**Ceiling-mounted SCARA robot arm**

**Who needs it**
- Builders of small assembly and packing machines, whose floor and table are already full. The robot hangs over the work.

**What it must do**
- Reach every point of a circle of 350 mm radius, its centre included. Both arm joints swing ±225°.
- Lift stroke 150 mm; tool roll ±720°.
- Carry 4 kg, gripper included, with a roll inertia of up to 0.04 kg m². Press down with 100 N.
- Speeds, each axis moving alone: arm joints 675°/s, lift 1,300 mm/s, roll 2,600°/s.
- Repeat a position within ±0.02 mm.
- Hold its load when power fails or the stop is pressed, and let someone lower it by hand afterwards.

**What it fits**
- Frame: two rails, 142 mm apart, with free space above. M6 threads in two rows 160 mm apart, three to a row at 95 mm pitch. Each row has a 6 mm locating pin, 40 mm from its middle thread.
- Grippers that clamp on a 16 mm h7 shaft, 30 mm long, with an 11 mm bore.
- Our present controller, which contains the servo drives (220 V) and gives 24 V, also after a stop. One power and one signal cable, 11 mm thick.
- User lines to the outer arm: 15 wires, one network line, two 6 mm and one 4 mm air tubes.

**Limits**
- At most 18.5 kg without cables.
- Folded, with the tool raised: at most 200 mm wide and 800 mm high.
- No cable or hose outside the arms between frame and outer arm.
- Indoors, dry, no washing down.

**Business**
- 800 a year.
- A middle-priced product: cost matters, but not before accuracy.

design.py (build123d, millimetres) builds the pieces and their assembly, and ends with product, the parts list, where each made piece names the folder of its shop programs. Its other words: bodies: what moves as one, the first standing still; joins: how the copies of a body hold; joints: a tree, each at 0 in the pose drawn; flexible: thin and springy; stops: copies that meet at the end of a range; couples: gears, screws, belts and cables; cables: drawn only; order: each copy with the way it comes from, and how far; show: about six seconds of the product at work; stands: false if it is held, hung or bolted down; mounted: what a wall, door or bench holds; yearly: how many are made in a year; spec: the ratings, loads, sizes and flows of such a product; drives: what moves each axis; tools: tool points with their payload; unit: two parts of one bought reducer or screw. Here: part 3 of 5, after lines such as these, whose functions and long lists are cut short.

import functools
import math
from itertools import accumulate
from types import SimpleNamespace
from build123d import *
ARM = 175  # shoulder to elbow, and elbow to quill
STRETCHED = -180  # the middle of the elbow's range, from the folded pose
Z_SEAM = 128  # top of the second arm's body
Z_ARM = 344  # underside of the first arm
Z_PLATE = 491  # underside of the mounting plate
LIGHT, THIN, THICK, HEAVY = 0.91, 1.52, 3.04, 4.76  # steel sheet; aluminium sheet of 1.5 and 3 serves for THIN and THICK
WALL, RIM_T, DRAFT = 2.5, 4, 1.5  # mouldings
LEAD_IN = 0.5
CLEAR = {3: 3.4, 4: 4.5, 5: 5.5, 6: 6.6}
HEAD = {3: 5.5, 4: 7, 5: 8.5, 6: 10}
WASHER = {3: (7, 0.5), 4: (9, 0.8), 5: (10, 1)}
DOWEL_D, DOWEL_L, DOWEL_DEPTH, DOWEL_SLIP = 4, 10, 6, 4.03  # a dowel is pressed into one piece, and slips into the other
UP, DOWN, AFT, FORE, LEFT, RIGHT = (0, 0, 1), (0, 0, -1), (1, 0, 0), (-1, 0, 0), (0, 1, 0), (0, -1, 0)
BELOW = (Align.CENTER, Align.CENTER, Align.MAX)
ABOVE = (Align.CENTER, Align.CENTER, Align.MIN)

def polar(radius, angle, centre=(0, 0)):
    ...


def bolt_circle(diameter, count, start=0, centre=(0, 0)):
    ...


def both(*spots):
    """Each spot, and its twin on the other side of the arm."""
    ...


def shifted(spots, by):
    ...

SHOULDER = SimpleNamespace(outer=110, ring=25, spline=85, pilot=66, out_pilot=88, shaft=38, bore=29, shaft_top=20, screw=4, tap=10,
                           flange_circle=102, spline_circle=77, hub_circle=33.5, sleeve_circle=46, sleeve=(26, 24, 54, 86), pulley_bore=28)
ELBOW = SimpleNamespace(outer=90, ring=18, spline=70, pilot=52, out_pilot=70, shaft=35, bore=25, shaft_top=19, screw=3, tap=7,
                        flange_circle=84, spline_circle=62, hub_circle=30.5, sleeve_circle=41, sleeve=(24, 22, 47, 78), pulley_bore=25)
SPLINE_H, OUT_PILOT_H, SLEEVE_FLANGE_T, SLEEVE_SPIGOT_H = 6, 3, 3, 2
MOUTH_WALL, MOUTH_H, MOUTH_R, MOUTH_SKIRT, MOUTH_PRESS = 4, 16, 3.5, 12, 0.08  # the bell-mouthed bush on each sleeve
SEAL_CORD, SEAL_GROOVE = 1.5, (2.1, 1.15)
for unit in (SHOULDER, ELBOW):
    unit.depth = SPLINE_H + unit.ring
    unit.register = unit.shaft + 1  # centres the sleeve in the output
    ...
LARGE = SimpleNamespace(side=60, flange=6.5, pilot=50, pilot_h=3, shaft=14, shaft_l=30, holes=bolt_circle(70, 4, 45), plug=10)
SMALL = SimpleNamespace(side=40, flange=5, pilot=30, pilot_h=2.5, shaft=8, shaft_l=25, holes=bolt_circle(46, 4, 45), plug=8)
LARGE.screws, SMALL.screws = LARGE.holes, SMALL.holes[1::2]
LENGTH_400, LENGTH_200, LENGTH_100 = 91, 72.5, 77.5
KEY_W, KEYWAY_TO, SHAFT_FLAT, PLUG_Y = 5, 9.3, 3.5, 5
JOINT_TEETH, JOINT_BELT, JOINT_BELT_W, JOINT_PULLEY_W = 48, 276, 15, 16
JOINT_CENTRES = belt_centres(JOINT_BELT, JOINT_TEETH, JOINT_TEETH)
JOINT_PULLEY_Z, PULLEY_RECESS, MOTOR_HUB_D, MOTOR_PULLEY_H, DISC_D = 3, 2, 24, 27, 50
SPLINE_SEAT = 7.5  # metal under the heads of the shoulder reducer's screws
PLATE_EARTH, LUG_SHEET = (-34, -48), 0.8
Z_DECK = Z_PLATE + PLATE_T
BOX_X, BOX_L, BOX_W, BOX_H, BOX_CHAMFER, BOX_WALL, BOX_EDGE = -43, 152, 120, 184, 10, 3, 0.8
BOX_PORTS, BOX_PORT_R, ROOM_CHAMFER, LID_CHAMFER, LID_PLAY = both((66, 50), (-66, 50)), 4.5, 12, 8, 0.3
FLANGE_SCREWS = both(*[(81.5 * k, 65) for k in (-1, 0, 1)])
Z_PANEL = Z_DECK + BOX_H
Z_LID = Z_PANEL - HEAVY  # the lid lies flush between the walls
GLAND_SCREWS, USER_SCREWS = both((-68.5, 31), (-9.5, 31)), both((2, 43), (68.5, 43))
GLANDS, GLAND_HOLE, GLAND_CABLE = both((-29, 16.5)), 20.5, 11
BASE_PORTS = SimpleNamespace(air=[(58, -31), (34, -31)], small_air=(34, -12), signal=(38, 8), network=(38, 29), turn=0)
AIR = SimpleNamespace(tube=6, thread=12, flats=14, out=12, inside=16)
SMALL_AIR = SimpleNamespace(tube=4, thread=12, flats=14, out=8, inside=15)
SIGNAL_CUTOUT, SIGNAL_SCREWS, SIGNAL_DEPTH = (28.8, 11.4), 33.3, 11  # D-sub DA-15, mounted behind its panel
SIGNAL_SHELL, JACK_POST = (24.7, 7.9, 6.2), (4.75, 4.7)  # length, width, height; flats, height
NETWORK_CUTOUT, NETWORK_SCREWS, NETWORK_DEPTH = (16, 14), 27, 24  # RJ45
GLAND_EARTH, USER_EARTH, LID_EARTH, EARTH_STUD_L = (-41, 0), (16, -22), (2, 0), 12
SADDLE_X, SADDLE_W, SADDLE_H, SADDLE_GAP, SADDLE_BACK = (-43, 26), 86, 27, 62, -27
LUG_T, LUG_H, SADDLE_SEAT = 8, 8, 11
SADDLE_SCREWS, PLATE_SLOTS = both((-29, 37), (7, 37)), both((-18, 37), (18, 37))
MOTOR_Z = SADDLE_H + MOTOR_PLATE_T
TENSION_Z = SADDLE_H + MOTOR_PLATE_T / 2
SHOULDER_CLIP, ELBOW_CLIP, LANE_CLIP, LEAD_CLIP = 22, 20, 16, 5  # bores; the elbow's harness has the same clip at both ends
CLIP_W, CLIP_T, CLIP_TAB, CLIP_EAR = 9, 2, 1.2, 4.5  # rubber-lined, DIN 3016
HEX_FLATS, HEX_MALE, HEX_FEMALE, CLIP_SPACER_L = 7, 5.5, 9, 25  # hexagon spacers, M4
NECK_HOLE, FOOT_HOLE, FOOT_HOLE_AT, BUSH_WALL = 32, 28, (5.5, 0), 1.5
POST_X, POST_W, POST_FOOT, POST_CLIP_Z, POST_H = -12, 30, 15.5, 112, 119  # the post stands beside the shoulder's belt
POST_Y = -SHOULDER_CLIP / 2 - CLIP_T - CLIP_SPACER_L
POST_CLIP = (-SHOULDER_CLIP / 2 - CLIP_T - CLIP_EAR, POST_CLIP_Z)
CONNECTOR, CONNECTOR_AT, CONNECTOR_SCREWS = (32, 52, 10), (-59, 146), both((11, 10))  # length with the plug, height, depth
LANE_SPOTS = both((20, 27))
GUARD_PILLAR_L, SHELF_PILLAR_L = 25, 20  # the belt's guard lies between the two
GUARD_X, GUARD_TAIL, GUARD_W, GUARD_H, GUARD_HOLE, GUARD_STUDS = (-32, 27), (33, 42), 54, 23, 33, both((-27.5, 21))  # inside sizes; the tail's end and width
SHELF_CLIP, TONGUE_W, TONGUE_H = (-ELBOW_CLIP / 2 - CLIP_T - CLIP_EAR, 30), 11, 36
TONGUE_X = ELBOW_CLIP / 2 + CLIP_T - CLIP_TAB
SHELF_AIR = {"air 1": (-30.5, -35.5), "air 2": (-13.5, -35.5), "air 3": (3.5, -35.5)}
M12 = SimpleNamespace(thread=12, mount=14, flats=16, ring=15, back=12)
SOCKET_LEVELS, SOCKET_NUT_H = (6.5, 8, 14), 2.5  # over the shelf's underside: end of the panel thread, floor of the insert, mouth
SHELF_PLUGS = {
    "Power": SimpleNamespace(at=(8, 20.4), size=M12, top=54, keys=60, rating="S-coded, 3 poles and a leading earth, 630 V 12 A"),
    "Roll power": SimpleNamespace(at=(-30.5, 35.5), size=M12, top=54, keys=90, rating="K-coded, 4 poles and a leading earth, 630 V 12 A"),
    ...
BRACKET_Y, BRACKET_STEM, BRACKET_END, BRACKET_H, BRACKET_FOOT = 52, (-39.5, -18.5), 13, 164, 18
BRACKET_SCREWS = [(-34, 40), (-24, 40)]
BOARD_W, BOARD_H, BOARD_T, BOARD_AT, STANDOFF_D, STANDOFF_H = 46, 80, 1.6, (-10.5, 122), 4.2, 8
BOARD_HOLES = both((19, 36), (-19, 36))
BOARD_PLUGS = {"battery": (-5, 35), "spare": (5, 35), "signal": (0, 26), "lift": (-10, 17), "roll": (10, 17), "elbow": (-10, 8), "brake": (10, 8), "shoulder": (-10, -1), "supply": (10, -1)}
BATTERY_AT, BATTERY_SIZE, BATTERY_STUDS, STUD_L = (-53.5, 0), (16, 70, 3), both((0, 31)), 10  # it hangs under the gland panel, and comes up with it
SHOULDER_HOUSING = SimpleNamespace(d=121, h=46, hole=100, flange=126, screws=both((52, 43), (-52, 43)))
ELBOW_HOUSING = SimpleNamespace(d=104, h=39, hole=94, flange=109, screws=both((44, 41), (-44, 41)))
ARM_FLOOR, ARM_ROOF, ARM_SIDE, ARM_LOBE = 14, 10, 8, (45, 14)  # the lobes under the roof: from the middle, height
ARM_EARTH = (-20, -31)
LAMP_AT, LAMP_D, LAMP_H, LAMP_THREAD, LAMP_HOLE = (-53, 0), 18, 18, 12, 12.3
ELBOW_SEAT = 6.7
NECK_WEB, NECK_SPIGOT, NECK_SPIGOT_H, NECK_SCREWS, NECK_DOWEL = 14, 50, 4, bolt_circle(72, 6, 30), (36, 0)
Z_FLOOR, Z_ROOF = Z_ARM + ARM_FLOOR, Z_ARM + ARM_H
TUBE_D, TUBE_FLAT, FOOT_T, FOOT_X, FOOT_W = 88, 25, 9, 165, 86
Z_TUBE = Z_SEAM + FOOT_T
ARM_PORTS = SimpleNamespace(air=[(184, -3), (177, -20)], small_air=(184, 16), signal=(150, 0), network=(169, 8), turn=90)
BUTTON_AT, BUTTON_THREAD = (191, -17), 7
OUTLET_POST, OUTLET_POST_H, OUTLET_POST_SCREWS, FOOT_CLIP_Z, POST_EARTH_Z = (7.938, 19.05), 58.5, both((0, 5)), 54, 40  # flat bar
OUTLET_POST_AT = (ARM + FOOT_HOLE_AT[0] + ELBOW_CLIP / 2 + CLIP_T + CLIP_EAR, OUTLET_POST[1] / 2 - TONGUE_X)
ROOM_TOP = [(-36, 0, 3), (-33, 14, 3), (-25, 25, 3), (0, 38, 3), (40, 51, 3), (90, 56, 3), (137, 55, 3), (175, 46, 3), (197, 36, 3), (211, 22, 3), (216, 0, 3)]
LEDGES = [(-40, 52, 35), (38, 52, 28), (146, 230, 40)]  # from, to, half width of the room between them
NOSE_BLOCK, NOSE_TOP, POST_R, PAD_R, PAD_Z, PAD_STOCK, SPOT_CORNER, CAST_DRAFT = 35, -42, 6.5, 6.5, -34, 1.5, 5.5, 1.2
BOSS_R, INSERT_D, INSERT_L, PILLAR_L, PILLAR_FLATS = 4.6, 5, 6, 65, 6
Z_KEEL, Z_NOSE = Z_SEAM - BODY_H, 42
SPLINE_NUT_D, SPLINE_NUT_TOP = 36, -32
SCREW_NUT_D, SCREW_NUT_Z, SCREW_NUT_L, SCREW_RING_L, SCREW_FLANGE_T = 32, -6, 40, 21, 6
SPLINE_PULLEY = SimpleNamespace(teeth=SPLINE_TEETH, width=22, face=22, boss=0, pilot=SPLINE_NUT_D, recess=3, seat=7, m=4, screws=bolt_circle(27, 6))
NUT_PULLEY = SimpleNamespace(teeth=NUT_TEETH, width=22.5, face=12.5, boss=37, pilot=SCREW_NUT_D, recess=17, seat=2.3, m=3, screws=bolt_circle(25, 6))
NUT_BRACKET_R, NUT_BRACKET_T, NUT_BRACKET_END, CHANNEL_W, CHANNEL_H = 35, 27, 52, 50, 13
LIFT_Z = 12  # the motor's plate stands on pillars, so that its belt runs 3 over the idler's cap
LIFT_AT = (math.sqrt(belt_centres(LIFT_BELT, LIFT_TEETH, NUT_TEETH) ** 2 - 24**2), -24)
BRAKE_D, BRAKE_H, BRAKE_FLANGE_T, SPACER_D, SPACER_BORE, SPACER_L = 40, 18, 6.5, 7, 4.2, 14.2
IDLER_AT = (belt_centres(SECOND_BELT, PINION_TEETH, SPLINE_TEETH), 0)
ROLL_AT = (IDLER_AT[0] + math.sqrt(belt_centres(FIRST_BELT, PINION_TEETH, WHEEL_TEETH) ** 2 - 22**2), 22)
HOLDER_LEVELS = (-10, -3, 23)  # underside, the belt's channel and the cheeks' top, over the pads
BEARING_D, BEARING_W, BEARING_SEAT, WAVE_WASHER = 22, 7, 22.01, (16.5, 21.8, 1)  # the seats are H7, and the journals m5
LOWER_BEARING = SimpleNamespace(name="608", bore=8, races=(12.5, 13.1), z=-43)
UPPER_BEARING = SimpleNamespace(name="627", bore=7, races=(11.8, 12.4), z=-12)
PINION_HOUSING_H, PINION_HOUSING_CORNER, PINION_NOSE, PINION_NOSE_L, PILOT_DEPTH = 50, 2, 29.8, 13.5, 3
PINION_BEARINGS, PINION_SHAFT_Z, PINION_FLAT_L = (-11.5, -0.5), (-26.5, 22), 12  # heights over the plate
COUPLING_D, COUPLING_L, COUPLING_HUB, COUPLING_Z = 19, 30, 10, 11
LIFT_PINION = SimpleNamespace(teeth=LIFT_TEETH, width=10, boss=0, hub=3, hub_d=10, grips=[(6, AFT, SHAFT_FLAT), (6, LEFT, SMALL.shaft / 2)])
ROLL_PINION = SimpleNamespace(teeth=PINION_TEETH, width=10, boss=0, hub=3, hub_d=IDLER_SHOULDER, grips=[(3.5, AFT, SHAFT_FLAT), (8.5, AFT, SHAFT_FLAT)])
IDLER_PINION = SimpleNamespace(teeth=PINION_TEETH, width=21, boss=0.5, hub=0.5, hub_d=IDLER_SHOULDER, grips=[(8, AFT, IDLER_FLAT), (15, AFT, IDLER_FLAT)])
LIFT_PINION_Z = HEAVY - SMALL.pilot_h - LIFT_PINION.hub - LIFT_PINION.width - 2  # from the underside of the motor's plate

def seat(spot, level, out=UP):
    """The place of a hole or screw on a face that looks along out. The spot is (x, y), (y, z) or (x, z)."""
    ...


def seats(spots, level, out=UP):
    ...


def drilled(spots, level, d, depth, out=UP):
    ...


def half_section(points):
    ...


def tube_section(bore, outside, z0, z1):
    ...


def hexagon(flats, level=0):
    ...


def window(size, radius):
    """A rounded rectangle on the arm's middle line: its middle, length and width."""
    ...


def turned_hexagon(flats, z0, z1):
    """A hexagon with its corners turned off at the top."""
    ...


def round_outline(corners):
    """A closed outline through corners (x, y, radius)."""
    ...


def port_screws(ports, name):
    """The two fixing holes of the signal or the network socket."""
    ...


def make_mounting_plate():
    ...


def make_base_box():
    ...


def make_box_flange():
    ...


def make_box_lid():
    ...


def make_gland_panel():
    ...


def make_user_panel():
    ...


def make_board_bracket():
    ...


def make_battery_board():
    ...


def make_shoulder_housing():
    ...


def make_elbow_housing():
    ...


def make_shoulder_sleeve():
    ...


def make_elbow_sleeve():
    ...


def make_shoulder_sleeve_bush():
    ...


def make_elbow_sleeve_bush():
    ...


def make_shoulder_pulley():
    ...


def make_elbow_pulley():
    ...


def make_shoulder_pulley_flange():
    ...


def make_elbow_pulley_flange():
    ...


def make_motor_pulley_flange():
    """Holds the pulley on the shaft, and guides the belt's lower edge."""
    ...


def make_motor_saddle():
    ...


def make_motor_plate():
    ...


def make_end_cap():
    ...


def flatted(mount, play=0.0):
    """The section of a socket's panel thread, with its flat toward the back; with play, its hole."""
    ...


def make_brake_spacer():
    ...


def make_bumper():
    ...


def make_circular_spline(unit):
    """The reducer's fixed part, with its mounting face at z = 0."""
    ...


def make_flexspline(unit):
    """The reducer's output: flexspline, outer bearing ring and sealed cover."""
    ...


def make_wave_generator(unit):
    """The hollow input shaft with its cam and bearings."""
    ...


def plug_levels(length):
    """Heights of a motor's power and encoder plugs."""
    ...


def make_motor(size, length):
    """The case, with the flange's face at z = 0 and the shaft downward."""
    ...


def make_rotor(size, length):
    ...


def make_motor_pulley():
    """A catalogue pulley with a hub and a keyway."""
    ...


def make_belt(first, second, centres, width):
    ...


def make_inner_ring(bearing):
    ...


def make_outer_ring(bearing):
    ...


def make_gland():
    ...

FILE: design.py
def make_nut(thread, flats, height):
    with BuildPart() as nut:
        extrude(hexagon(flats), height)
        drilled([(0, 0)], height, thread, height)
    return nut.part


def make_air_fitting(size):
    with BuildPart() as fitting:
        Cylinder(size.thread / 2, size.inside, align=BELOW)
        add(turned_hexagon(size.flats, 0, size.out - 5))
        Cylinder(size.flats / 2 + 1.1, 0.8, align=ABOVE)
        # The collet's housing, its neck and the release collar
        body, neck = size.tube / 2 + 2.3, size.tube / 2 + 1.2
        revolve(half_section([(0, 0), (body, 0), (body, size.out - 2.2), (neck, size.out - 2.2), (neck, size.out - 1.4), (body, size.out - 1.4), (body, size.out), (0, size.out)]), Axis.Z)
        drilled([(0, 0)], size.out, size.tube, size.out + size.inside)
    return fitting.part


def socket_back(cutout, screws, depth):
    """Flange and cable hood of a socket that is screwed behind a panel, whose back is z = 0."""
    with BuildPart() as back:
        with BuildSketch():
            SlotOverall(screws + 6, 12)
        extrude(amount=-4)
        extrude(window((0, cutout[0] - 1, cutout[1] + 0.5), 1), -depth)
        drilled(bolt_circle(screws, 2), 0, 3, 4)
    return back.part


def make_signal_socket():
    length, width, height = SIGNAL_SHELL
    wide, narrow = length / 2 + 0.4, length / 2 + 0.4 - width * math.tan(math.radians(10))
    with BuildPart() as socket:
        add(socket_back(SIGNAL_CUTOUT, SIGNAL_SCREWS, SIGNAL_DEPTH))
        extrude(round_outline([(-narrow, -width / 2, 2.5), (narrow, -width / 2, 2.5), (wide, width / 2, 2.5), (-wide, width / 2, 2.5)]), height)
        drilled([(2.74 * (k - (count - 1) / 2), y) for count, y in ((8, 1.42), (7, -1.42)) for k in range(count)], height, 1.2, 5)
    return socket.part


def make_network_socket():
    length, width = NETWORK_CUTOUT
    with BuildPart() as socket:
        add(socket_back(NETWORK_CUTOUT, NETWORK_SCREWS, NETWORK_DEPTH))
        extrude(window((0, length - 1, width - 1), 2), 3)
        extrude(Pos(0, 0, 3) * window((0, length - 4, width - 4), 1), -5, mode=Mode.SUBTRACT)
    return socket.part


def make_jack_post():
    """Holds the D-sub socket, and takes the jackscrew of the user's plug."""
    flats, height = JACK_POST
    with BuildPart() as post:
        extrude(hexagon(flats), height)
        Cylinder(1.5, 6, align=BELOW)
        drilled([(0, 0)], height, 2.85, height - 0.7)
    return post.part


def coding_keys(plug, grow, mode):
    _, floor, mouth = SOCKET_LEVELS
    with Locations(*[Rot(0, 0, angle) * Pos(plug.size.thread / 2 - 1.5, 0, floor) for angle in (0, plug.keys)]):
        Box(2 + grow, 1.2 + grow, mouth - floor, align=ABOVE, mode=mode)


def make_line_socket(plug):
    """Comes up through the shelf, whose underside is z = 0."""
    size, (shoulder, floor, mouth) = plug.size, SOCKET_LEVELS
    with BuildPart() as socket:
        Cylinder(size.mount / 2 - 1, size.back, align=BELOW)
        Cylinder(size.flats / 2, 2, align=BELOW)
        extrude(flatted(size.mount), shoulder, dir=UP)
        Cylinder(size.thread / 2, mouth, align=ABOVE)
        drilled([(0, 0)], mouth, size.thread - 3, mouth - floor)
        coding_keys(plug, 0, Mode.ADD)
    return socket.part


def make_line_plug(plug):
    """Stands with its nose in its socket, and its coupling ring over the thread."""
    (_, floor, mouth), ring, r, top = SOCKET_LEVELS, plug.size.ring / 2, plug.size.thread / 2, plug.top
    with BuildPart() as body:
        revolve(half_section([(0, floor), (r - 1.6, floor), (r - 1.6, mouth), (r, mouth), (r, floor), (ring, floor), (ring, mouth + 6), (ring - 0.5, mouth + 6), (ring - 0.5, top - 8),
                              (ring - 2, top), (0, top)]), Axis.Z)
        coding_keys(plug, 0.2, Mode.SUBTRACT)
    return body.part


def make_power_connector():
    """The socket, with its back on z = 0, and the plug pushed in along x. Its latch looks toward the opening in the lid."""
    length, height, depth = CONNECTOR
    with BuildPart() as connector:
        Box(length / 2, height, depth, align=(Align.MIN, Align.CENTER, Align.MIN))
        with Locations((0, 0, 1)):
            Box(length / 2, height - 2, depth - 2, align=(Align.MAX, Align.CENTER, Align.MIN))
        with Locations((3, 0, 1)):
            Box(length / 2, 6, 3, align=(Align.MAX, Align.CENTER, Align.MAX))
        drilled(CONNECTOR_SCREWS, depth, CLEAR[3], depth)
    return connector.part


def make_clip(bore, m=4):
    """A P-clip: its tab lies on z = 0, and its screw draws the band shut round the lines."""
    r = bore / 2 + CLIP_T
    with BuildPart() as clip:
        with BuildSketch(Plane.XZ):
            with Locations((-CLIP_EAR, 0)):
                Rectangle(2 * CLIP_EAR + r, CLIP_TAB, align=Align.MIN)
            with Locations((CLIP_EAR + r, r)):
                Circle(r)
                Circle(bore / 2, mode=Mode.SUBTRACT)
        extrude(amount=CLIP_W / 2, both=True)
        drilled([(0, 0)], CLIP_TAB, CLEAR[m], CLIP_TAB)
    return clip.part


def make_lamp():
    with BuildPart() as lamp:
        Cylinder(LAMP_D / 2, LAMP_H, align=BELOW)
        fillet(lamp.edges().sort_by(Axis.Z)[0], LAMP_D / 2 - 0.5)
        Cylinder(LAMP_THREAD / 2, ARM_FLOOR + 4, align=ABOVE)
    return lamp.part


def make_button():
    with BuildPart() as button:
        Cylinder(BUTTON_THREAD / 2, 14, align=BELOW)
        Cylinder(4.5, 2, align=ABOVE)
        Cylinder(2.5, 5, align=ABOVE)
    return button.part


def make_battery():
    """An ER14505 cell between the contacts of its holder."""
    width, length, base = BATTERY_SIZE
    with BuildPart() as battery:
        with BuildSketch():
            SlotOverall(length, width, rotation=90)
        extrude(amount=base)
        with Locations(Location((0, 0, base + 6.5), (90, 0, 0))):
            Cylinder(7.25, 50.5)
        with Locations(*both((0, 25.75))):
            Box(width - 2, 1, base + 12, align=ABOVE)
        drilled(BATTERY_STUDS, base, CLEAR[3], base)
    return battery.part


def make_stud(m, length):
    r, tip = m / 2, 0.12 * m
    with BuildPart() as stud:
        revolve(half_section([(0, 0), (r, 0), (r, length - tip), (r - tip, length), (0, length)]), Axis.Z)
    return stud.part


def make_earth_nut():
    """A nut with its captive toothed washer."""
    outside, t = WASHER[4]
    with BuildPart() as nut:
        Cylinder(outside / 2 - 0.5, t, align=ABOVE)
        extrude(hexagon(HEAD[4], t), 3.2)
        drilled([(0, 0)], t + 3.2, 4, t + 3.2)
    return nut.part


def make_locknut():
    with BuildPart() as nut:
        extrude(hexagon(HEAD[3]), 2.4)
        Cylinder(2.6, 4, align=ABOVE)
        drilled([(0, 0)], 4, 3, 4)
    return nut.part


def make_earth_lug():
    with BuildPart() as lug:
        Cylinder(4, LUG_SHEET, align=ABOVE)
        with Locations((3, 0)):
            Box(10, 3.5, LUG_SHEET, align=(Align.MIN, Align.CENTER, Align.MIN))
        with Locations((7, 0)):
            Box(6, 3.5, 3.5, align=(Align.MIN, Align.CENTER, Align.MIN))
        drilled([(0, 0)], LUG_SHEET, 4.3, LUG_SHEET)
    return lug.part


def make_wave_washer():
    bore, outside, height = WAVE_WASHER
    return make_ring(bore, outside, 0, height + 0.04)


def make_ring(bore, outside, z0, z1):
    """An insert, standoff or wave washer."""
    with BuildPart() as ring:
        revolve(half_section(tube_section(bore, outside, z0, z1)), Axis.Z)
    return ring.part


def make_pillar(length, flats=HEX_FLATS):
    """A hexagon spacer, with its female end at z = 0."""
    with BuildPart() as pillar:
        extrude(hexagon(flats), length)
        with Locations((0, 0, length)):
            Cylinder(2, HEX_MALE, align=ABOVE)
        drilled([(0, 0)], 0, 4, HEX_FEMALE, DOWN)
    return pillar.part


def make_post_spacer():
    with BuildPart() as spacer:
        extrude(hexagon(HEX_FLATS), CLIP_SPACER_L)
        drilled([(0, 0)], CLIP_SPACER_L, 4, CLIP_SPACER_L)
    return spacer.part


def make_foot_bush():
    """Lines the harness hole in the tube's foot."""
    r, bore, top = FOOT_HOLE / 2, FOOT_HOLE / 2 - BUSH_WALL, FOOT_T + BUSH_WALL
    with BuildPart() as bush:
        revolve(half_section([(bore, 0), (r, 0), (r, FOOT_T), (r + BUSH_WALL, FOOT_T), (r + BUSH_WALL, top), (bore, top)]), Axis.Z)
        fillet(bush.edges().filter_by(GeomType.CIRCLE).group_by(SortBy.RADIUS)[0], 1)
    return bush.part


def make_seal(pilot):
    with BuildPart() as seal:
        Torus((pilot + 2 * LEAD_IN + SEAL_CORD) / 2, SEAL_CORD / 2)
    return seal.part


def make_dowel():
    r = DOWEL_D / 2
    with BuildPart() as dowel:
        revolve(half_section([(0, 0), (r - 0.4, 0), (r, 0.4), (r, DOWEL_L - 0.4), (r - 0.4, DOWEL_L), (0, DOWEL_L)]), Axis.Z)
    return dowel.part


def screw_size(name):
    """The standard, diameter and length in a name such as ISO4762 M4x12."""
    standard, size = name.split()
    return standard, *map(int, size[1:].split("x"))


@functools.cache
def make_screw(name):
    standard, m, length = screw_size(name)
    r, tip = m / 2, 0.12 * m
    head, top, key = {
        "ISO4762": ([(r, 0), (HEAD[m] / 2, 0), (HEAD[m] / 2, 0.9 * m), (0.45 * HEAD[m], m)], m, {3: 2.5, 4: 3, 5: 4, 6: 5}[m]),
        "ISO7380": ([(r, 0), (0.95 * m, 0), (0.95 * m, 0.08 * m), (0.86 * m, 0.22 * m), (0.62 * m, 0.43 * m), (0.39 * m, 0.55 * m)], 0.55 * m, m / 2 + 0.5),
        "ISO7045": ([(r, 0), (m, 0), (m, 0.33 * m), (0.88 * m, 0.58 * m), (0.6 * m, 0.775 * m)], 0.775 * m, 0),
        "ISO10642": ([(r, -0.62 * m), (1.12 * m, 0)], 0, m / 2 + 0.5),
        "ISO4026": ([(r, 0)], 0, m / 2),
        "ISO4017": ([(r, 0)], 0, 0),
    }[standard]
    with BuildPart() as screw:
        revolve(half_section([(0, -length), (r - tip, -length), (r, tip - length), *head, (0, top)]), Axis.Z)
        if key:
            extrude(hexagon(key, top), -0.4 * m, mode=Mode.SUBTRACT)
        elif standard == "ISO7045":
            with Locations((0, 0, top)):
                for turn in (0, 90):
                    Box(1.1 * m, 0.22 * m, 0.45 * m, (0, 0, turn), BELOW, Mode.SUBTRACT)
        else:
            extrude(hexagon(HEAD[m]), 0.7 * m)
    return screw.part


@functools.cache
def make_captive_screw(name):
    """A screw with its captive washer, which bears on z = 0."""
    outside, t = WASHER[screw_size(name)[1]]
    with BuildPart() as screw:
        Cylinder(outside / 2, t, align=ABOVE)
        with Locations((0, 0, t)):
            add(make_screw(name))
    return screw.part


# ======== Places

# Every screw of a drive, and every set screw, goes in with medium threadlocker; the earth screws go in dry
SCREWS = {
    "Shoulder spline screw": "ISO4762 M4x16", "Shoulder flange screw": "ISO4762 M4x35", "Elbow spline screw": "ISO4762 M3x12", "Elbow flange screw": "ISO4762 M3x25",
    "Sleeve screw": "ISO7380 M3x8", "Hub screw": "ISO4762 M3x20", "Shaft end screw": "ISO7380 M5x12", "Saddle screw": "ISO4762 M4x20", "Motor plate screw": "ISO4762 M4x16",
    "Tension screw": "ISO4017 M4x16", "Motor screw": "ISO4762 M4x12", "Post screw": "ISO7380 M4x10", "Connector screw": "ISO7380 M3x16", "Clip screw": "ISO7380 M4x8",
    "Shelf screw": "ISO7380 M4x10", "Housing screw": "ISO7045 M4x12", "Box screw": "ISO10642 M3x10", "Flange screw": "ISO7045 M4x10", "Panel screw": "ISO7045 M4x8",
    "Socket screw": "ISO7380 M3x6", "Bracket screw": "ISO7380 M4x10", "Board screw": "ISO7380 M3x6", "Earth screw": "ISO7045 M4x10", "Neck screw": "ISO4762 M6x20", "Cap screw": "ISO7045 M4x10",
    "Hood screw": "ISO7045 M4x12", "Access screw": "ISO7045 M4x8", "Tube top screw": "ISO4762 M5x16", "Tube bottom screw": "ISO4762 M5x20", "Foot screw": "ISO4762 M4x16",
    "Spline ring screw": "ISO4762 M4x12", "Spline pulley screw": "ISO4762 M4x12", "Nut pulley screw": "ISO4762 M3x8", "Screw ring screw": "ISO4762 M4x12",
    "Nut bracket screw": "ISO4762 M4x35", "Lift plate screw": "ISO4762 M4x12", "Jack screw": "ISO4017 M4x20", "Small motor screw": "ISO4762 M4x10", "Brake screw": "ISO4762 M4x25",
    "Hub set screw": "ISO4026 M4x5", "Pinion set screw": "ISO4026 M3x3", "Holder screw": "ISO4762 M5x16", "Roll plate screw": "ISO4762 M5x12", "Bearing cap screw": "ISO4762 M4x16",
    "Roll jack screw": "ISO4017 M4x16", "Wheel screw": "ISO10642 M3x10", "Collar screw": "ISO4026 M4x6", "Cover screw": "ISO4762 M4x30", "Outlet screw": "ISO7045 M4x8", "Back screw": "ISO7380 M3x6",
    "Roll motor screw": "ISO4762 M4x60", "Coupling set screw": "ISO4026 M3x5",
}
WITH_WASHER = [f"{name} screw" for name in ("Flange", "Panel", "Housing", "Hood", "Access", "Outlet", "Earth", "Motor plate", "Holder", "Roll plate", "Lift plate")]
TURN = Rot(0, 0, 90)  # the robot is laid out with its arms along x, and hangs with them along y
Z_CEILING, Z_GUARD = Z_ROOF - ARM_ROOF, Z_FLOOR + GUARD_PILLAR_L + THIN
Z_SHELF = Z_GUARD + SHELF_PILLAR_L
AT_SHOULDER, AT_ELBOW = Pos(0, 0, Z_PLATE), Pos(ARM, 0, Z_ARM)  # the reducers' mounting faces
DECKS = (Pos(0, 0, Z_DECK), Pos(ARM, 0, Z_FLOOR))  # the floors that the two belt drives stand on
MOUNTS = [deck * Pos(-JOINT_CENTRES, 0, 0) for deck in DECKS]
JOINTS = ((SHOULDER, AT_SHOULDER), (ELBOW, AT_ELBOW))
AT_BOX, AT_ARM, AT_SEAM, AT_TUBE, AT_SHELF = Pos(BOX_X, 0, 0), Pos(0, 0, Z_ARM), Pos(0, 0, Z_SEAM), Pos(ARM, 0, 0), Pos(ARM, 0, Z_SHELF)
AT_LIFT_PLATE, AT_PADS, AT_IDLER = Pos(0, 0, Z_SEAM + LIFT_Z), Pos(0, 0, Z_SEAM + PAD_Z), Pos(*IDLER_AT, Z_SEAM)
AT_LIFT, AT_ROLL, AT_HOLDER = AT_LIFT_PLATE * Pos(*LIFT_AT), AT_PADS * Pos(*ROLL_AT), AT_PADS * Pos(*IDLER_AT)  # the undersides of the two motor plates, and of the holder's ears
AT_LIFT_MOTOR, AT_PINION_HOUSING = AT_LIFT * Pos(0, 0, HEAVY), AT_ROLL * Pos(0, 0, HEAVY)
AT_COUPLING, AT_ROLL_ROTOR = AT_PINION_HOUSING * Pos(0, 0, COUPLING_Z), AT_PINION_HOUSING * Pos(0, 0, PINION_HOUSING_H)
AT_ROLL_MOTOR = AT_ROLL_ROTOR * Rot(0, 0, 180)  # its plugs look forward
AT_GUARD, AT_OUTLET_POST = Pos(ARM, 0, Z_GUARD), Pos(*OUTLET_POST_AT, Z_KEEL)
AT_BOARD = DECKS[0] * seat(BOARD_AT, BRACKET_Y - STANDOFF_H, RIGHT)
AT_CONNECTOR = DECKS[0] * seat(CONNECTOR_AT, POST_Y - THICK, RIGHT)
AT_BATTERY = AT_BOX * seat(BATTERY_AT, Z_PANEL, DOWN)
# Every earth lug lies on bare metal: one each on plate, first arm and outlet post under screws, and one each on gland panel, lid and user panel on studs
EARTHS = [seat(PLATE_EARTH, Z_DECK) * Rot(0, 0, 180), seat(ARM_EARTH, Z_CEILING, DOWN), AT_OUTLET_POST * seat((0, POST_EARTH_Z), OUTLET_POST[1] / 2, LEFT) * Rot(0, 0, 90)]
EARTH_STUDS = [(AT_BOX * seat(spot, level, DOWN) * Rot(0, 0, turn), sheet) for spot, level, turn, sheet in ((GLAND_EARTH, Z_PANEL, 0, THIN), (LID_EARTH, Z_LID, 90, HEAVY), (USER_EARTH, Z_PANEL, -90, THIN))]
PANELS = ((BASE_PORTS, AT_BOX, Z_PANEL + THIN, UP), (ARM_PORTS, Location(), Z_KEEL - THIN, DOWN))  # ports, place, outer face, the way it looks
UNIONS = [*(([place * at for at in seats([*ports.air, ports.small_air], face, out)], THIN) for ports, place, face, out in PANELS), ([AT_SHELF * at for at in seats(SHELF_AIR.values(), THICK)], THICK)]
AT_SPLINE_PULLEY = Pos(0, 0, Z_SEAM + SPLINE_NUT_TOP - SPLINE_PULLEY.recess)
AT_NUT_PULLEY = seat((0, 0), Z_SEAM + SCREW_NUT_Z + NUT_PULLEY.recess, DOWN)
PINIONS = ((LIFT_PINION, AT_LIFT * Pos(0, 0, LIFT_PINION_Z)), (ROLL_PINION, AT_PINION_HOUSING * Pos(0, 0, PINION_SHAFT_Z[0])), (IDLER_PINION, AT_IDLER * Pos(0, 0, LOWER_BEARING.z + BEARING_W + IDLER_PINION.boss)))
GRIPS = ((SHAFT_FLAT, AFT), (SMALL.shaft / 2, LEFT))  # one set screw bears on the shaft's flat, and one a quarter turn on
BUTTRESS_X = LEDGES[1][1] + math.tan(math.radians(CAST_DRAFT)) * (ROOM_TOP[0][2] - PAD_Z)  # the heads of the ears' jack screws bear here
# The place of each spacer's or tapped piece's face that a clip is screwed to, with x toward the clip's loop
SEAT_SHOULDER = DECKS[0] * seat(POST_CLIP, POST_Y + CLIP_SPACER_L, LEFT)
SEAT_LANES = {side: seat(spot, Z_CEILING - CLIP_SPACER_L, DOWN) * Rot(0, 0, -side * 90) for side, spot in zip((1, -1), LANE_SPOTS)}
SEAT_ELBOW = AT_SHELF * seat(SHELF_CLIP, TONGUE_X, AFT)
SEAT_FOOT = AT_OUTLET_POST * seat((0, FOOT_CLIP_Z), -OUTLET_POST[1] / 2, RIGHT) * Rot(0, 0, 180)
SEAT_LEADS = {side: AT_GUARD * seat(spot, 0) for side, spot in zip((1, -1), GUARD_STUDS)}
CLIP_SEATS = [SEAT_SHOULDER, *SEAT_LANES.values(), SEAT_ELBOW, SEAT_FOOT]
LOOP_BEHIND = Pos(0, 0, CLIP_TAB) * Rot(180, 0, 0)  # a clip turned over


def turned(point):
    return [round(v, 3) + 0.0 for v in (TURN * Pos(Vector(point))).position]


def screws(name, place, spots, level, out=UP):
    screw = (make_captive_screw if name in WITH_WASHER else make_screw)(SCREWS[name])
    return [TURN * place * at * screw for at in seats(spots, level, out)]


def belt_place(start, end, z):
    return Pos(*start, z) * Rot(0, 0, math.degrees(math.atan2(end[1] - start[1], end[0] - start[0])))


def loop_centre(place, bore):
    return (place * Pos(CLIP_EAR + CLIP_T + bore / 2, 0, CLIP_T + bore / 2)).position


# ======== Harness

EARTH_COLOUR = "#9acd32 plastic"
# The lines have the usual sizes of torsion cable, and fill 57 % of the shoulder's sleeve and 56 % of the elbow's.
# Each line: diameter, colour and place in the shoulder's bore; its side of the first arm, and its place in that side's clip
LINES = {
    "air 1": (6, "blue plastic", (-0.9, -1.7), -1, (2.3, -4.3)),
    "air 2": (6, "blue plastic", (-3, -7.3), -1, (-2.7, 4)),
    "air 3": (4, "blue plastic", (-0.6, 4.3), -1, (2.1, 5.5)),
    "network": (6.5, "green plastic", (-7.2, -2.3), -1, (-4, -2.2)),
    "elbow power": (5, "orange plastic", (2.8, -7.8), -1, (4.5, 1.5)),
    "arm earth": (2, EARTH_COLOUR, (7.5, -5.8), -1, (6.4, -2.4)),
    "user": (6.5, "grey plastic", (-6.1, 4.5), 1, (1.4, -4.4)),
    "lift encoder": (4.5, "black plastic", (-2.2, 8.3), 1, (-4.2, -2.1)),
    "roll encoder": (4.5, "black plastic", (5.3, 6.8), 1, (4.3, 0.4)),
    "elbow encoder": (5, "black plastic", (7.9, 2.8), 1, (-0.3, 5.4)),
    "lift power": (4.5, "orange plastic", (4.2, -3.2), 1, (-4.9, 2.7)),
    "roll power": (4.5, "orange plastic", (2.9, 1.9), 1, (-0.6, 0.7)),
    "foot earth": (2, EARTH_COLOUR, (8.7, -0.8), 1, (6.1, 3.1)),
    "brake": (3.5, "red plastic", (1.9, 8.9), 1, (3.9, 4.7)),
    "lamp": (1.5, "red plastic", (6.4, -7.9), 1, (-3.7, -6)),
    "lamp return": (1.5, "black plastic", (9.4, -3.7), 1, (-6.9, 0.1)),
}
# The user's lines lie in a hairpin over the shoulder's motor, so that their panel lifts clear: height of the first bend over the deck, the two front corners, height of the last bend
HAIRPINS = {
    "air 1": (134, (-48, -42, 139), (-48, 2, 143), 135),
    "air 2": (146, (-61, -38, 154), (-56, 10, 157), 140),
    "air 3": (148, (-56, -30, 158), (-57, -1, 167), 152),
    "user": (152, (-100, 17, 134), (-90, -38, 137), 159),
    "network": (108, (-74, 44, 127), (-75, -20, 134), 136),
}
CORES = ("plate earth", "lamp", "shoulder power", "lamp return", "elbow power", "arm earth", "lift power", "foot earth", "roll power", "supply")  # as they leave the power connector, from below
# The other lines in the base: how far each runs straight out of its plug, and the height of its bend over the clip
LEADS = {
    "elbow power": (18, 139), "arm earth": (30, 120), "lift encoder": (17, 124), "roll encoder": (8, 125), "elbow encoder": (8, 139), "lift power": (35, 147),
    "roll power": (35, 151), "foot earth": (39, 121), "brake": (12, 122), "lamp": (32, 119), "lamp return": (50, 118),
}
# The loop under the neck: height of the first bend over the floor, and the corner where the line turns toward its side
LOOPS = {
    "air 1": (24, (-44, 2, 12)), "air 2": (25, (-44, -3, 17)), "air 3": (33, (-38, -17, 25)), "network": (33, (-53, -7, 31)),
    "elbow power": (17, (-38, -2, 11)), "arm earth": (42, (34, -23, 20)), "user": (38, (-53, -4, 12)), "lift encoder": (28, (-42, 10, 33)),
    "roll encoder": (8, (-50, 15, 20)), "elbow encoder": (3, (-60, -13, 9)), "lift power": (11, (-38, 11, 22)), "roll power": (5, (-45, 15, 14)),
    "foot earth": (5, (-48, 36, 2)), "brake": (34, (-54, 31, 0)), "lamp": (30, (32, 24, 13)), "lamp return": (43, (32, 27, 16)),
}
# The lanes beside the elbow's motor: distance from the middle, height over the floor, where the line leaves, and the height of an air tube's last bend
LANES = {
    "air 1": (47.8, 3.2, 132, 28), "air 2": (48.6, 17.7, 138, 15), "air 3": (49.8, 28.7, 148, 18), "network": (48.6, 10.6, 163, 0),
    "elbow power": (45.8, 25.2, 136, 0), "user": (48.4, 3.8, 196, 0), "lift encoder": (45.4, 11.4, 143, 0), "roll encoder": (49.6, 12.9, 148, 0),
    "elbow encoder": (46, 28.2, 131, 0), "lift power": (45.6, 22.6, 165, 0), "roll power": (46, 16.7, 133, 0), "foot earth": (49.5, 18.2, 140, 0),
    "brake": (50.1, 25.6, 161, 0),
}
# These lines go round one more corner between their lane and the shelf; its height is over the floor
UNDER_SHELF = {
    "air 1": [(147, -38, 12)], "lift encoder": [(169, 38, 13)], "roll encoder": [(163, 37, 21)], "lift power": [(183, 38, 21)],
    "roll power": [(146, 40, 20)], "foot earth": [(143, 36, 13)], "brake": [(193, 30, 29)],
}
# The lines that go on from the shelf: socket and place in it; the arch's first height, further corner and last height over the shelf; place in the bundle
# That place is the same in both of the elbow's clips with the arm stretched, which is how they are clamped
ELBOW_LINES = {
    "air 1": ("air 1", 0, (55, 51), (-6.6, -2.4)),
    "air 2": ("air 2", 0, (64, 80), (-6, 3.6)),
    "air 3": ("air 3", 0, (46, 47), (-1.1, -7.9)),
    "network": ("Ethernet", 0, (77, (-3.5, 1, 63.5), 39.5), (3.7, -5.6)),
    "user": ("User", 0, (68, 72), (6.8, 0.2)),
    "lift encoder": ("Data", 2.3, (77, 56), (0.7, 3.9)),
    "roll encoder": ("Data", -2.3, (71, 55), (-2.4, 7.4)),
    "lift power": ("Power", 0, (70, (-8, -18, 67), 38), (-1.5, -3.6)),
    "roll power": ("Roll power", 1.5, (69, 67), (5, 5.9)),
    "foot earth": ("Roll power", -2, (67, 66), (-1.5, 1.4)),
    "brake": ("Brake", 0, (51, (5, 13, 57), 38), (1.6, 8.1)),
}
# The bundle lies free between these heights, and its spare length makes a loose coil in the tube, from the sleeve to the foot's bush
Z_FREE = (Z_SHELF + SHELF_CLIP[1] - CLIP_W / 2, Z_KEEL + FOOT_CLIP_Z + CLIP_W / 2)
Z_COIL = (Z_ARM - ELBOW.depth - OUT_PILOT_H - SLEEVE_FLANGE_T, Z_TUBE + BUSH_WALL)
COIL_R, COIL_START, COIL_TURN, COIL_CORNERS, COIL_SPREAD = 12, 225, 495, 14, (1.05, 0.15)  # the lines lie so much wider than in the clips, and so much more in the coil's middle
# In the second arm these lines hang in a bight under the clip, and rise behind the motors or to the post: the bight's height over the seam, and the corners from there on
RISERS = {
    "lift encoder": (-45, [(146, -17, -33), (146, -19, 18), (141, -18, 41)]),
    "roll encoder": (-31, [(164, -31, -25), (148, -12, -10), (144, -10, 20), (140, -1, 56), (106, -2, 92)]),
    "lift power": (-35, [(148, -22, -27), (142, -25, 32)]),
    "roll power": (-32, [(148, -5, -25), (142, -2, 27), (96, -1, 44)]),
    "foot earth": (-28, [(181, 8, -41), (197, 10, -48)]),
    "brake": (-27, [(142, -31, -20)]),
}
BUTTON_WAY = (-38, [(181, -22, -39), (138, -27, -22)])
LANE_START = ARM - JOINT_CENTRES + SADDLE_X[0] - 1
BEND, ELBOW_BEND, PUSH_IN = 3.2, 3, 11  # bend radii in diameters; a tube goes so far into its fitting

def cable(d, finish, *stretches, bend=BEND):
    """A cable along stretches (body, corners), with every corner rounded."""
    way = [(body, Vector(corner)) for body, corners in stretches for corner in corners]
    heads = [(b[1] - a[1]).normalized() for a, b in zip(way, way[1:])]
    through = [(*way[0], heads[0])]
    for (body, corner), before, after in zip(way[1:], heads, heads[1:]):
        cut = bend * d * math.tan(math.radians(before.get_angle(after)) / 2)
        through += [(body, corner - before * cut, before), (body, corner + after * cut, after)] if cut > 0.2 else [(body, corner, after)]
    through.append((*way[-1], heads[-1]))
    return {"d": d, "finish": finish, "through": [[body, turned(at), turned(head)] for body, at, head in through]}


def jog(start, end, along):
    """The two corners of a smooth step to the side."""
    start, end, along = Vector(start), Vector(end), Vector(along)
    lead = along * ((end - start).length ** 2 / (4 * (end - start).dot(along)))
    return [tuple(start + lead), tuple(end - lead)]


def raised(corners, by):
    return [(x, y, z + by) for x, y, z in corners]


def plug(name):
    return tuple((AT_BOARD * Pos(*BOARD_PLUGS[name], BOARD_T + 6)).position)


def core(name):
    return tuple((AT_CONNECTOR * Pos(CONNECTOR[0] / 2, 5 * (CORES.index(name) - (len(CORES) - 1) / 2), CONNECTOR[2] / 2)).position)


def motor_plug(place, size, length, encoder):
    """The middle of a motor's plug."""
    return (place * Pos((size.side + size.plug) / 2, PLUG_Y if encoder else -PLUG_Y, plug_levels(length)[encoder])).position


def lug_end(place):
    return tuple((place * Pos(13, 0, 1.8)).position)


def port(panel, name):
    """Where a user's line meets its fitting or socket on this panel, and how much further it goes in."""
    sizes, place, face, way = PANELS[panel]
    k = list(HAIRPINS).index(name)
    x, y = (*sizes.air, sizes.small_air, sizes.signal, sizes.network)[k]
    depth = (AIR.inside, AIR.inside, SMALL_AIR.inside, THIN + SIGNAL_DEPTH, THIN + NETWORK_DEPTH)[k]
    return x + place.position.X, y, face - way[2] * depth, way[2] * PUSH_IN * (name in SHELF_AIR)


def shelf_socket(name):
    """Where a line's two halves end, under and over the shelf."""
    socket, offset = ELBOW_LINES[name][:2]
    if name in SHELF_AIR:
        size = AIR if LINES[name][0] == AIR.tube else SMALL_AIR
        (x, y), low, high = SHELF_AIR[name], THICK - size.inside + PUSH_IN, THICK + size.out - PUSH_IN
    else:
        (x, y), low, high = SHELF_PLUGS[socket].at, -SHELF_PLUGS[socket].size.back, SHELF_PLUGS[socket].top
    return ARM + x + offset, y, Z_SHELF + low, Z_SHELF + high


def in_base(name):
    """From its panel, the power connector or the board, down through the shoulder's clip."""
    x, y = LINES[name][2]
    if name in HAIRPINS:
        (a, b, z, further), (first, *front, last) = port(0, name), HAIRPINS[name]
        way = [(a, b, z + further), *raised([(a, b, first), *front], Z_DECK)]
    else:
        (a, b, z), (reach, last) = core(name) if name in CORES else plug(name.split()[0]), LEADS[name]
        way = [(a, b, z), (a + reach, b, z) if name in CORES else (a, b - reach, z)]
    return way + [(x, y, Z_DECK + last), (x, y, Z_DECK + POST_CLIP_Z - CLIP_W / 2)]


def in_first_arm(name):
    """Out of the neck and round a loop to its side's clip; then forward to the lamp or the earth screw, or back along its lane."""
    (x, y), side, place = LINES[name][2:]
    (first, corner), clip = LOOPS[name], loop_centre(SEAT_LANES[side] * LOOP_BEHIND, LANE_CLIP) + (0, *place)
    way = [(x, y, Z_ROOF + NECK_WEB), *raised([(x, y, first), corner], Z_FLOOR), (corner[0], clip.Y, clip.Z)]
    if name == "arm earth":
        a, b, z = lug_end(EARTHS[1])
        return way + [(clip.X - 9, clip.Y, clip.Z), (a + 5, b, z - 7), (a, b, z)]
    if name not in LANES:
        pin, low, high = (LAMP_AT[0], 2 if name == "lamp" else -2), Z_FLOOR + 1, Z_FLOOR + 12
        return way + [(clip.X - 8, clip.Y, clip.Z), (0, clip.Y, low), (pin[0] + 13, pin[1] + 6, low), (pin[0] + 12, pin[1] + 4, high), (*pin, high), (*pin, Z_FLOOR + 4)]
    out, height, leave, last = LANES[name]
    lane = (side * out, Z_FLOOR + height)
    way += [*jog(clip + (CLIP_W / 2, 0, 0), (LANE_START, *lane), AFT), (leave, *lane)]
    if name in ELBOW_LINES:
        a, b, z, _ = shelf_socket(name)
        return way + raised(UNDER_SHELF.get(name, []), Z_FLOOR) + ([(a, b, Z_FLOOR + last)] if last else []) + [(a, b, z)]
    # The elbow motor's leads cross the belt on its guard, each in a clip
    a, _, z = loop_centre(SEAT_LEADS[side], LEAD_CLIP)
    end = motor_plug(MOUNTS[1] * Pos(0, 0, MOTOR_Z), LARGE, LENGTH_200, side > 0)
    return way + [(a, lane[0], z), (a, side * 3, z), (end.X + 2, end.Y, end.Z - 6)]


def over_elbow(name):
    (a, b, _, z), ((first, *corners, last), (x, y)) = shelf_socket(name), ELBOW_LINES[name][2:]
    arch = [(a, b, first), *[(ARM + u, v, w) for u, v, w in corners], (ARM + x, y, last)]
    return [(a, b, z), *raised(arch, Z_SHELF), (ARM + x, y, Z_FREE[0])]


def twisted(name, z):
    """A line's place in the bundle at this height. Folded, the second arm has turned half a turn from where the bundle lies straight, and has taken its lower end along."""
    top, bottom = Z_FREE
    return Vector(ELBOW_LINES[name][3]).rotate(Axis.Z, -STRETCHED * (top - z) / (top - bottom))


def in_second_arm(name):
    """The lines keep their places through sleeve and coil, which gives the length that twisting takes, and are all held by the clip under it."""
    (top, bottom), (loose, more) = Z_COIL, COIL_SPREAD
    middle = (Z_FREE[0] + top) / 2
    way = [Vector(ARM, 0, middle) + twisted(name, middle) * loose]
    for k in range(COIL_CORNERS + 1):
        part = k / COIL_CORNERS
        z, swell = top + (bottom - top) * part, math.sin(math.pi * part)
        centre = polar(COIL_R * swell, COIL_START + COIL_TURN * part, (ARM + FOOT_HOLE_AT[0] * part, 0))
        way.append(Vector(*centre, z) + twisted(name, z) * (loose + more * swell))
    clip = loop_centre(SEAT_FOOT * LOOP_BEHIND, ELBOW_CLIP) + twisted(name, Z_FREE[1]) - (0, 0, CLIP_W / 2)
    way.append((clip.X, clip.Y, Z_FREE[1]))
    if name in HAIRPINS:
        a, b, z, further = port(1, name)
        return way + [*jog(clip, (a, b, z), DOWN), (a, b, z + further)]
    bight, corners = RISERS[name]
    way += raised([(clip.X, clip.Y, bight), *corners], Z_SEAM)
    if name == "foot earth":
        return way + [lug_end(EARTHS[2])]
    if name == "brake":
        return way + [tuple((AT_LIFT * Pos(BRAKE_D / 2 - 0.3, -3, -SPACER_L - 11)).position)]
    lift = name.startswith("lift")
    end = motor_plug(AT_LIFT_MOTOR if lift else AT_ROLL_MOTOR, SMALL, LENGTH_100, name.endswith("encoder"))
    return way + [tuple(end + ((1, 0, -6) if lift else (-1, -6.5, 0)))]


def to_button():
    first, corners = BUTTON_WAY
    return [(*BUTTON_AT, Z_KEEL - THIN + 14), *raised([(*BUTTON_AT, first), *corners], Z_SEAM), tuple((AT_LIFT * Pos(BRAKE_D / 2 - 1.5, -7, -SPACER_L - 13)).position)]


def base_ways():
    """What stays in the base. All that hangs on the gland panel has a loop, so that the lid lifts clear with everything plugged in."""
    (sx, sy), (px, py) = shifted(GLANDS, (BOX_X, 0))
    sheath, socket = Z_PANEL + THIN - 9, (AT_CONNECTOR * Pos(-CONNECTOR[0] / 2, 0, CONNECTOR[2] / 2)).position
    power, encoder = (motor_plug(MOUNTS[0] * Pos(0, 0, MOTOR_Z), LARGE, LENGTH_400, k) for k in (False, True))
    motor, supply, bond, inlet, shoulder, signal, cell = *map(core, ("shoulder power", "supply", "plate earth")), *map(plug, ("supply", "shoulder", "signal", "battery"))
    earth, gland, lid, user = map(lug_end, EARTHS[:1] + [place for place, _ in EARTH_STUDS])
    holder, sag, front = (AT_BATTERY * Pos(0, -25.75, BATTERY_SIZE[2] + 12)).position, Z_DECK + 132, -107
    return [
        *[(GLAND_CABLE, "black plastic", [(x, y, sheath + 40), (x, y, sheath)]) for x, y in ((sx, sy), (px, py))],
        (9, "black plastic", [(px, py, sheath), (px, py, sheath - 26), (front, 20, sag + 10), (front, 20, sag - 80), (front, -39, sag - 80), (front, -39, socket.Z), socket]),
        (5, "orange plastic", [motor, (power.X + 4.5, *motor[1:]), (power.X + 4.5, power.Y - 2, motor[2] - 8), (power.X + 2, power.Y - 2, power.Z + 6)]),
        (2.5, "red plastic", [supply, (-36, *supply[1:]), (-20, -53, supply[2] - 6), (8, -52, inlet[2]), (24, -34, inlet[2]), (24, 22, inlet[2]), (inlet[0], 22, inlet[2]), inlet]),
        (5, "black plastic", [shoulder, (shoulder[0] - 1, 29, shoulder[2]), (encoder.X + 1, encoder.Y + 6.5, encoder.Z)]),
        (5, "black plastic", [(sx, sy, sheath), (sx, sy, sheath - 12), (-80, 44, sag), (-80, 44, sag - 60), (-47, 44, sag - 60), (-47, 44, signal[2] + 8), (-47, 11, signal[2] + 12), (signal[0], 11, signal[2] + 6), signal]),
        *[(1.5, finish, [(cell[0] + x, *cell[1:]), (cell[0] + x, holder.Y + x, cell[2]), (-60, holder.Y + x, sag), (holder.X + x, holder.Y, sag + 24), (holder.X + x, holder.Y, holder.Z)])
          for x, finish in ((-1, "red plastic"), (1, "black plastic"))],
        (2.5, EARTH_COLOUR, [bond, (-34, *bond[1:]), (-34, earth[1], sag - 60), (earth[0] - 9, earth[1], sag - 100), (earth[0] - 9, *earth[1:]), earth]),
        (2.5, EARTH_COLOUR, [(px + 2, py + 2, sheath), (px + 2, py + 2, sheath - 14), (gland[0] + 11, -1, sheath - 14), (gland[0] + 11, -1, gland[2]), (gland[0], -1, gland[2])]),
        (2.5, EARTH_COLOUR, [(gland[0], 1, gland[2]), (gland[0] + 12, 1, gland[2]), (gland[0] + 12, 8, sag + 30), (lid[0] - 1, -25, sag + 28), (lid[0] - 1, -25, lid[2]), (lid[0] - 1, *lid[1:])]),
        (2.5, EARTH_COLOUR, [(lid[0] + 1, *lid[1:]), (lid[0] + 1, -22, lid[2]), (lid[0] + 1, -22, sag + 26), (user[0], 0, sag + 26), (user[0], 0, user[2]), user]),
    ]


def harness():
    return [*[cable(*line[:2], ("base", in_base(name)), ("first arm", in_first_arm(name))) for name, line in LINES.items()],
            *[cable(*LINES[name][:2], ("first arm", over_elbow(name)), ("second arm", in_second_arm(name)), bend=ELBOW_BEND) for name in ELBOW_LINES],
            *[cable(d, finish, ("base", way)) for d, finish, way in base_ways()], cable(2, "red plastic", ("second arm", to_button()))]


if __name__ == "__main__":
    saddle, motor_plate, motor_pulley, motor_flange = make_motor_saddle(), make_motor_plate(), make_motor_pulley(), make_motor_pulley_flange()
    joint_belt, dowel, end_cap = make_belt(JOINT_TEETH, JOINT_TEETH, JOINT_CENTRES, JOINT_BELT_W), make_dowel(), make_end_cap()
    gland, gland_nut, air_fitting, small_air_fitting, air_nut = make_gland(), make_nut(20, 26, 5), make_air_fitting(AIR), make_air_fitting(SMALL_AIR), make_nut(AIR.thread, AIR.flats, 4)
    signal_socket, network_socket, jack_post = make_signal_socket(), make_network_socket(), make_jack_post()
    at_plug, socket_nut = {name: AT_SHELF * Pos(*plug.at) for name, plug in SHELF_PLUGS.items()}, make_nut(M12.mount, M12.flats, SOCKET_NUT_H)
    guard_pillar, lead_clip, wave_washer = make_pillar(GUARD_PILLAR_L), make_clip(LEAD_CLIP, 3), make_wave_washer()
    inner_608, outer_608 = make_inner_ring(LOWER_BEARING), make_outer_ring(LOWER_BEARING)
    standoff, insert, spacer, bumper, small_rotor = make_ring(3, STANDOFF_D, 0, STANDOFF_H), make_ring(4, INSERT_D, -INSERT_L, 0), make_brake_spacer(), make_bumper(), make_rotor(SMALL, LENGTH_100)
    cover_pillar, shelf_pillar, plate_pillar, clip_spacer = make_pillar(PILLAR_L, PILLAR_FLATS), make_pillar(SHELF_PILLAR_L), make_pillar(LIFT_Z), make_pillar(CLIP_SPACER_L)
    small_stud, locknut, earth_stud, earth_nut, earth_lug = make_stud(3, STUD_L), make_locknut(), make_stud(4, EARTH_STUD_L), make_earth_nut(), make_earth_lug()
    here, pulley_top, at_bracket, at_cap = Location(), JOINT_PULLEY_Z + JOINT_PULLEY_W, AT_SEAM * Pos(0, 0, NUT_BRACKET_T), AT_HOLDER * Pos(0, 0, HOLDER_LEVELS[2])
    at_lower, at_upper = (AT_IDLER * Pos(0, 0, bearing.z) for bearing in (LOWER_BEARING, UPPER_BEARING))
    assembly = Compound(children=[
        TURN * AT_SHOULDER * make_mounting_plate(),  # Mounting plate-1
        TURN * AT_BOX * Pos(0, 0, Z_DECK - THICK) * make_box_flange(),  # Box flange-1
        TURN * AT_BOX * Pos(0, 0, Z_DECK) * make_base_box(),  # Base box-1
        TURN * AT_BOX * Pos(0, 0, Z_LID) * make_box_lid(),  # Box lid-1
        TURN * AT_BOX * Pos(0, 0, Z_PANEL) * make_gland_panel(),  # Gland panel-1
        TURN * AT_BOX * Pos(0, 0, Z_PANEL) * make_user_panel(),  # User panel-1
        *screws("Box screw", AT_BOX, BOX_PORTS, Z_DECK - THICK, DOWN),  # Box screw
        *screws("Box screw", AT_BOX, BOX_PORTS, Z_PANEL),  # Box screw
        *screws("Flange screw", AT_BOX, FLANGE_SCREWS, Z_DECK),  # Flange screw
        *screws("Panel screw", AT_BOX, GLAND_SCREWS + USER_SCREWS, Z_PANEL + THIN),  # Panel screw
        *[TURN * AT_BOX * at * Rot(0, 0, 30) * gland for at in seats(GLANDS, Z_PANEL + THIN)],  # Cable gland
        *[TURN * AT_BOX * at * gland_nut for at in seats(GLANDS, Z_PANEL, DOWN)],  # Gland nut
        *[TURN * at * air_fitting for places, _ in UNIONS for at in places[:2]],  # Air fitting
        *[TURN * places[2] * small_air_fitting for places, _ in UNIONS],  # Small air fitting
        *[TURN * at * Pos(0, 0, -sheet - 4) * air_nut for places, sheet in UNIONS for at in places],  # Air fitting nut
        *[TURN * place * seat(ports.signal, face, out) * Pos(0, 0, -THIN) * Rot(0, 0, ports.turn) * signal_socket for ports, place, face, out in PANELS],  # Signal socket
        *[TURN * place * at * Rot(0, 0, ports.turn) * jack_post for ports, place, face, out in PANELS for at in seats(port_screws(ports, "signal"), face, out)],  # Jack post
        *[TURN * place * seat(ports.network, face, out) * Pos(0, 0, -THIN) * Rot(0, 0, ports.turn) * network_socket for ports, place, face, out in PANELS],  # Network socket
        *[screw for ports, place, face, out in PANELS for screw in screws("Socket screw", place, port_screws(ports, "network"), face, out)],  # Socket screw
        TURN * DECKS[0] * make_board_bracket(),  # Board bracket-1
        *screws("Bracket screw", DECKS[0], BRACKET_SCREWS, THICK),  # Bracket screw
        *[TURN * AT_BOARD * at * standoff for at in seats(BOARD_HOLES, -STANDOFF_H)],  # Standoff
        TURN * AT_BOARD * make_battery_board(),  # Battery board-1
        *screws("Board screw", AT_BOARD, BOARD_HOLES, BOARD_T),  # Board screw
        TURN * AT_BATTERY * make_battery(),  # Battery-1
        *[TURN * AT_BATTERY * at * small_stud for at in seats(BATTERY_STUDS, -THIN)],  # Battery stud
        *[TURN * AT_BATTERY * at * locknut for at in seats(BATTERY_STUDS, BATTERY_SIZE[2])],  # Battery nut
        *[TURN * place * earth_lug for place in EARTHS + [place for place, _ in EARTH_STUDS]],  # Earth lug
        *[screw for place in EARTHS for screw in screws("Earth screw", place, [(0, 0)], LUG_SHEET)],  # Earth screw
        *[TURN * place * Pos(0, 0, -sheet) * earth_stud for place, sheet in EARTH_STUDS],  # Earth stud
        *[TURN * place * Pos(0, 0, LUG_SHEET) * earth_nut for place, _ in EARTH_STUDS],  # Earth nut
        # Shoulder and elbow drives
        TURN * AT_SHOULDER * make_circular_spline(SHOULDER),  # Shoulder circular spline-1
        TURN * AT_SHOULDER * make_flexspline(SHOULDER),  # Shoulder flexspline-1
        TURN * AT_SHOULDER * make_wave_generator(SHOULDER),  # Shoulder wave generator-1
        TURN * AT_SHOULDER * Pos(0, 0, -SEAL_GROOVE[1] / 2) * make_seal(SHOULDER.pilot),  # Shoulder upper seal-1
        TURN * AT_SHOULDER * Pos(0, 0, SEAL_GROOVE[1] / 2 - SHOULDER.depth) * make_seal(SHOULDER.out_pilot),  # Shoulder lower seal-1
        *screws("Shoulder spline screw", AT_SHOULDER, SHOULDER.spline_screws, SPLINE_SEAT),  # Shoulder spline screw
        *screws("Shoulder flange screw", AT_SHOULDER, SHOULDER.flange_screws, -SPLINE_H),  # Shoulder flange screw
        TURN * AT_SHOULDER * Pos(0, 0, -SHOULDER.depth - OUT_PILOT_H) * make_shoulder_sleeve(),  # Shoulder sleeve-1
        TURN * AT_SHOULDER * Pos(0, 0, SHOULDER.sleeve[3] - SHOULDER.depth - OUT_PILOT_H - MOUTH_SKIRT) * make_shoulder_sleeve_bush(),  # Shoulder sleeve bush-1
        TURN * AT_SHOULDER * make_shoulder_housing(),  # Shoulder housing-1
        TURN * DECKS[0] * Pos(0, 0, JOINT_PULLEY_Z) * make_shoulder_pulley(),  # Shoulder pulley-1
        TURN * DECKS[0] * Pos(0, 0, pulley_top) * make_shoulder_pulley_flange(),  # Shoulder pulley flange-1
        TURN * MOUNTS[0] * Pos(0, 0, MOTOR_Z) * make_motor(LARGE, LENGTH_400),  # Shoulder motor-1
        TURN * MOUNTS[0] * Pos(0, 0, MOTOR_Z) * make_rotor(LARGE, LENGTH_400),  # Shoulder rotor-1
        TURN * AT_ELBOW * make_circular_spline(ELBOW),  # Elbow circular spline-1
        TURN * AT_ELBOW * make_flexspline(ELBOW),  # Elbow flexspline-1
        TURN * AT_ELBOW * make_wave_generator(ELBOW),  # Elbow wave generator-1
        TURN * AT_ELBOW * Pos(0, 0, -SEAL_GROOVE[1] / 2) * make_seal(ELBOW.pilot),  # Elbow upper seal-1
        TURN * AT_ELBOW * Pos(0, 0, SEAL_GROOVE[1] / 2 - ELBOW.depth) * make_seal(ELBOW.out_pilot),  # Elbow lower seal-1
        *screws("Elbow spline screw", AT_ELBOW, ELBOW.spline_screws, ELBOW_SEAT),  # Elbow spline screw
        *screws("Elbow flange screw", AT_ELBOW, ELBOW.flange_screws, -SPLINE_H),  # Elbow flange screw
        TURN * AT_ELBOW * Pos(0, 0, -ELBOW.depth - OUT_PILOT_H) * make_elbow_sleeve(),  # Elbow sleeve-1
        TURN * AT_ELBOW * Pos(0, 0, ELBOW.sleeve[3] - ELBOW.depth - OUT_PILOT_H - MOUTH_SKIRT) * make_elbow_sleeve_bush(),  # Elbow sleeve bush-1
        TURN * AT_ELBOW * make_elbow_housing(),  # Elbow housing-1
        TURN * DECKS[1] * Pos(0, 0, JOINT_PULLEY_Z) * make_elbow_pulley(),  # Elbow pulley-1
        TURN * DECKS[1] * Pos(0, 0, pulley_top) * make_elbow_pulley_flange(),  # Elbow pulley flange-1
        TURN * MOUNTS[1] * Pos(0, 0, MOTOR_Z) * make_motor(LARGE, LENGTH_200),  # Elbow motor-1
        TURN * MOUNTS[1] * Pos(0, 0, MOTOR_Z) * make_rotor(LARGE, LENGTH_200),  # Elbow rotor-1
        *[screw for unit, place in JOINTS for screw in screws("Sleeve screw", place, unit.sleeve_screws, -unit.depth - OUT_PILOT_H - SLEEVE_FLANGE_T, DOWN)],  # Sleeve screw
        *[screw for size, (_, place) in zip((SHOULDER_HOUSING, ELBOW_HOUSING), JOINTS) for screw in screws("Housing screw", place, size.screws, -RIM_T, DOWN)],  # Housing screw
        *[screw for deck, (unit, _) in zip(DECKS, JOINTS) for screw in screws("Hub screw", deck, unit.hub_screws, pulley_top + THIN)],  # Hub screw
        *[TURN * mount * saddle for mount in MOUNTS],  # Motor saddle
        *[screw for mount in MOUNTS for screw in screws("Saddle screw", mount, SADDLE_SCREWS, SADDLE_SEAT)],  # Saddle screw
        *[TURN * mount * Pos(0, 0, SADDLE_H) * motor_plate for mount in MOUNTS],  # Motor plate
        *[screw for mount in MOUNTS for screw in screws("Motor plate screw", mount, PLATE_SLOTS, MOTOR_Z)],  # Motor plate screw
        *[screw for mount in MOUNTS for screw in screws("Tension screw", mount, [(0, TENSION_Z)], SADDLE_X[0], FORE)],  # Tension screw
        *[screw for mount in MOUNTS for screw in screws("Motor screw", mount, LARGE.screws, MOTOR_Z + LARGE.flange)],  # Motor screw
        *[TURN * mount * Pos(0, 0, JOINT_PULLEY_Z) * motor_pulley for mount in MOUNTS],  # Motor pulley
        *[TURN * mount * Pos(0, 0, JOINT_PULLEY_Z - THICK) * motor_flange for mount in MOUNTS],  # Motor pulley flange
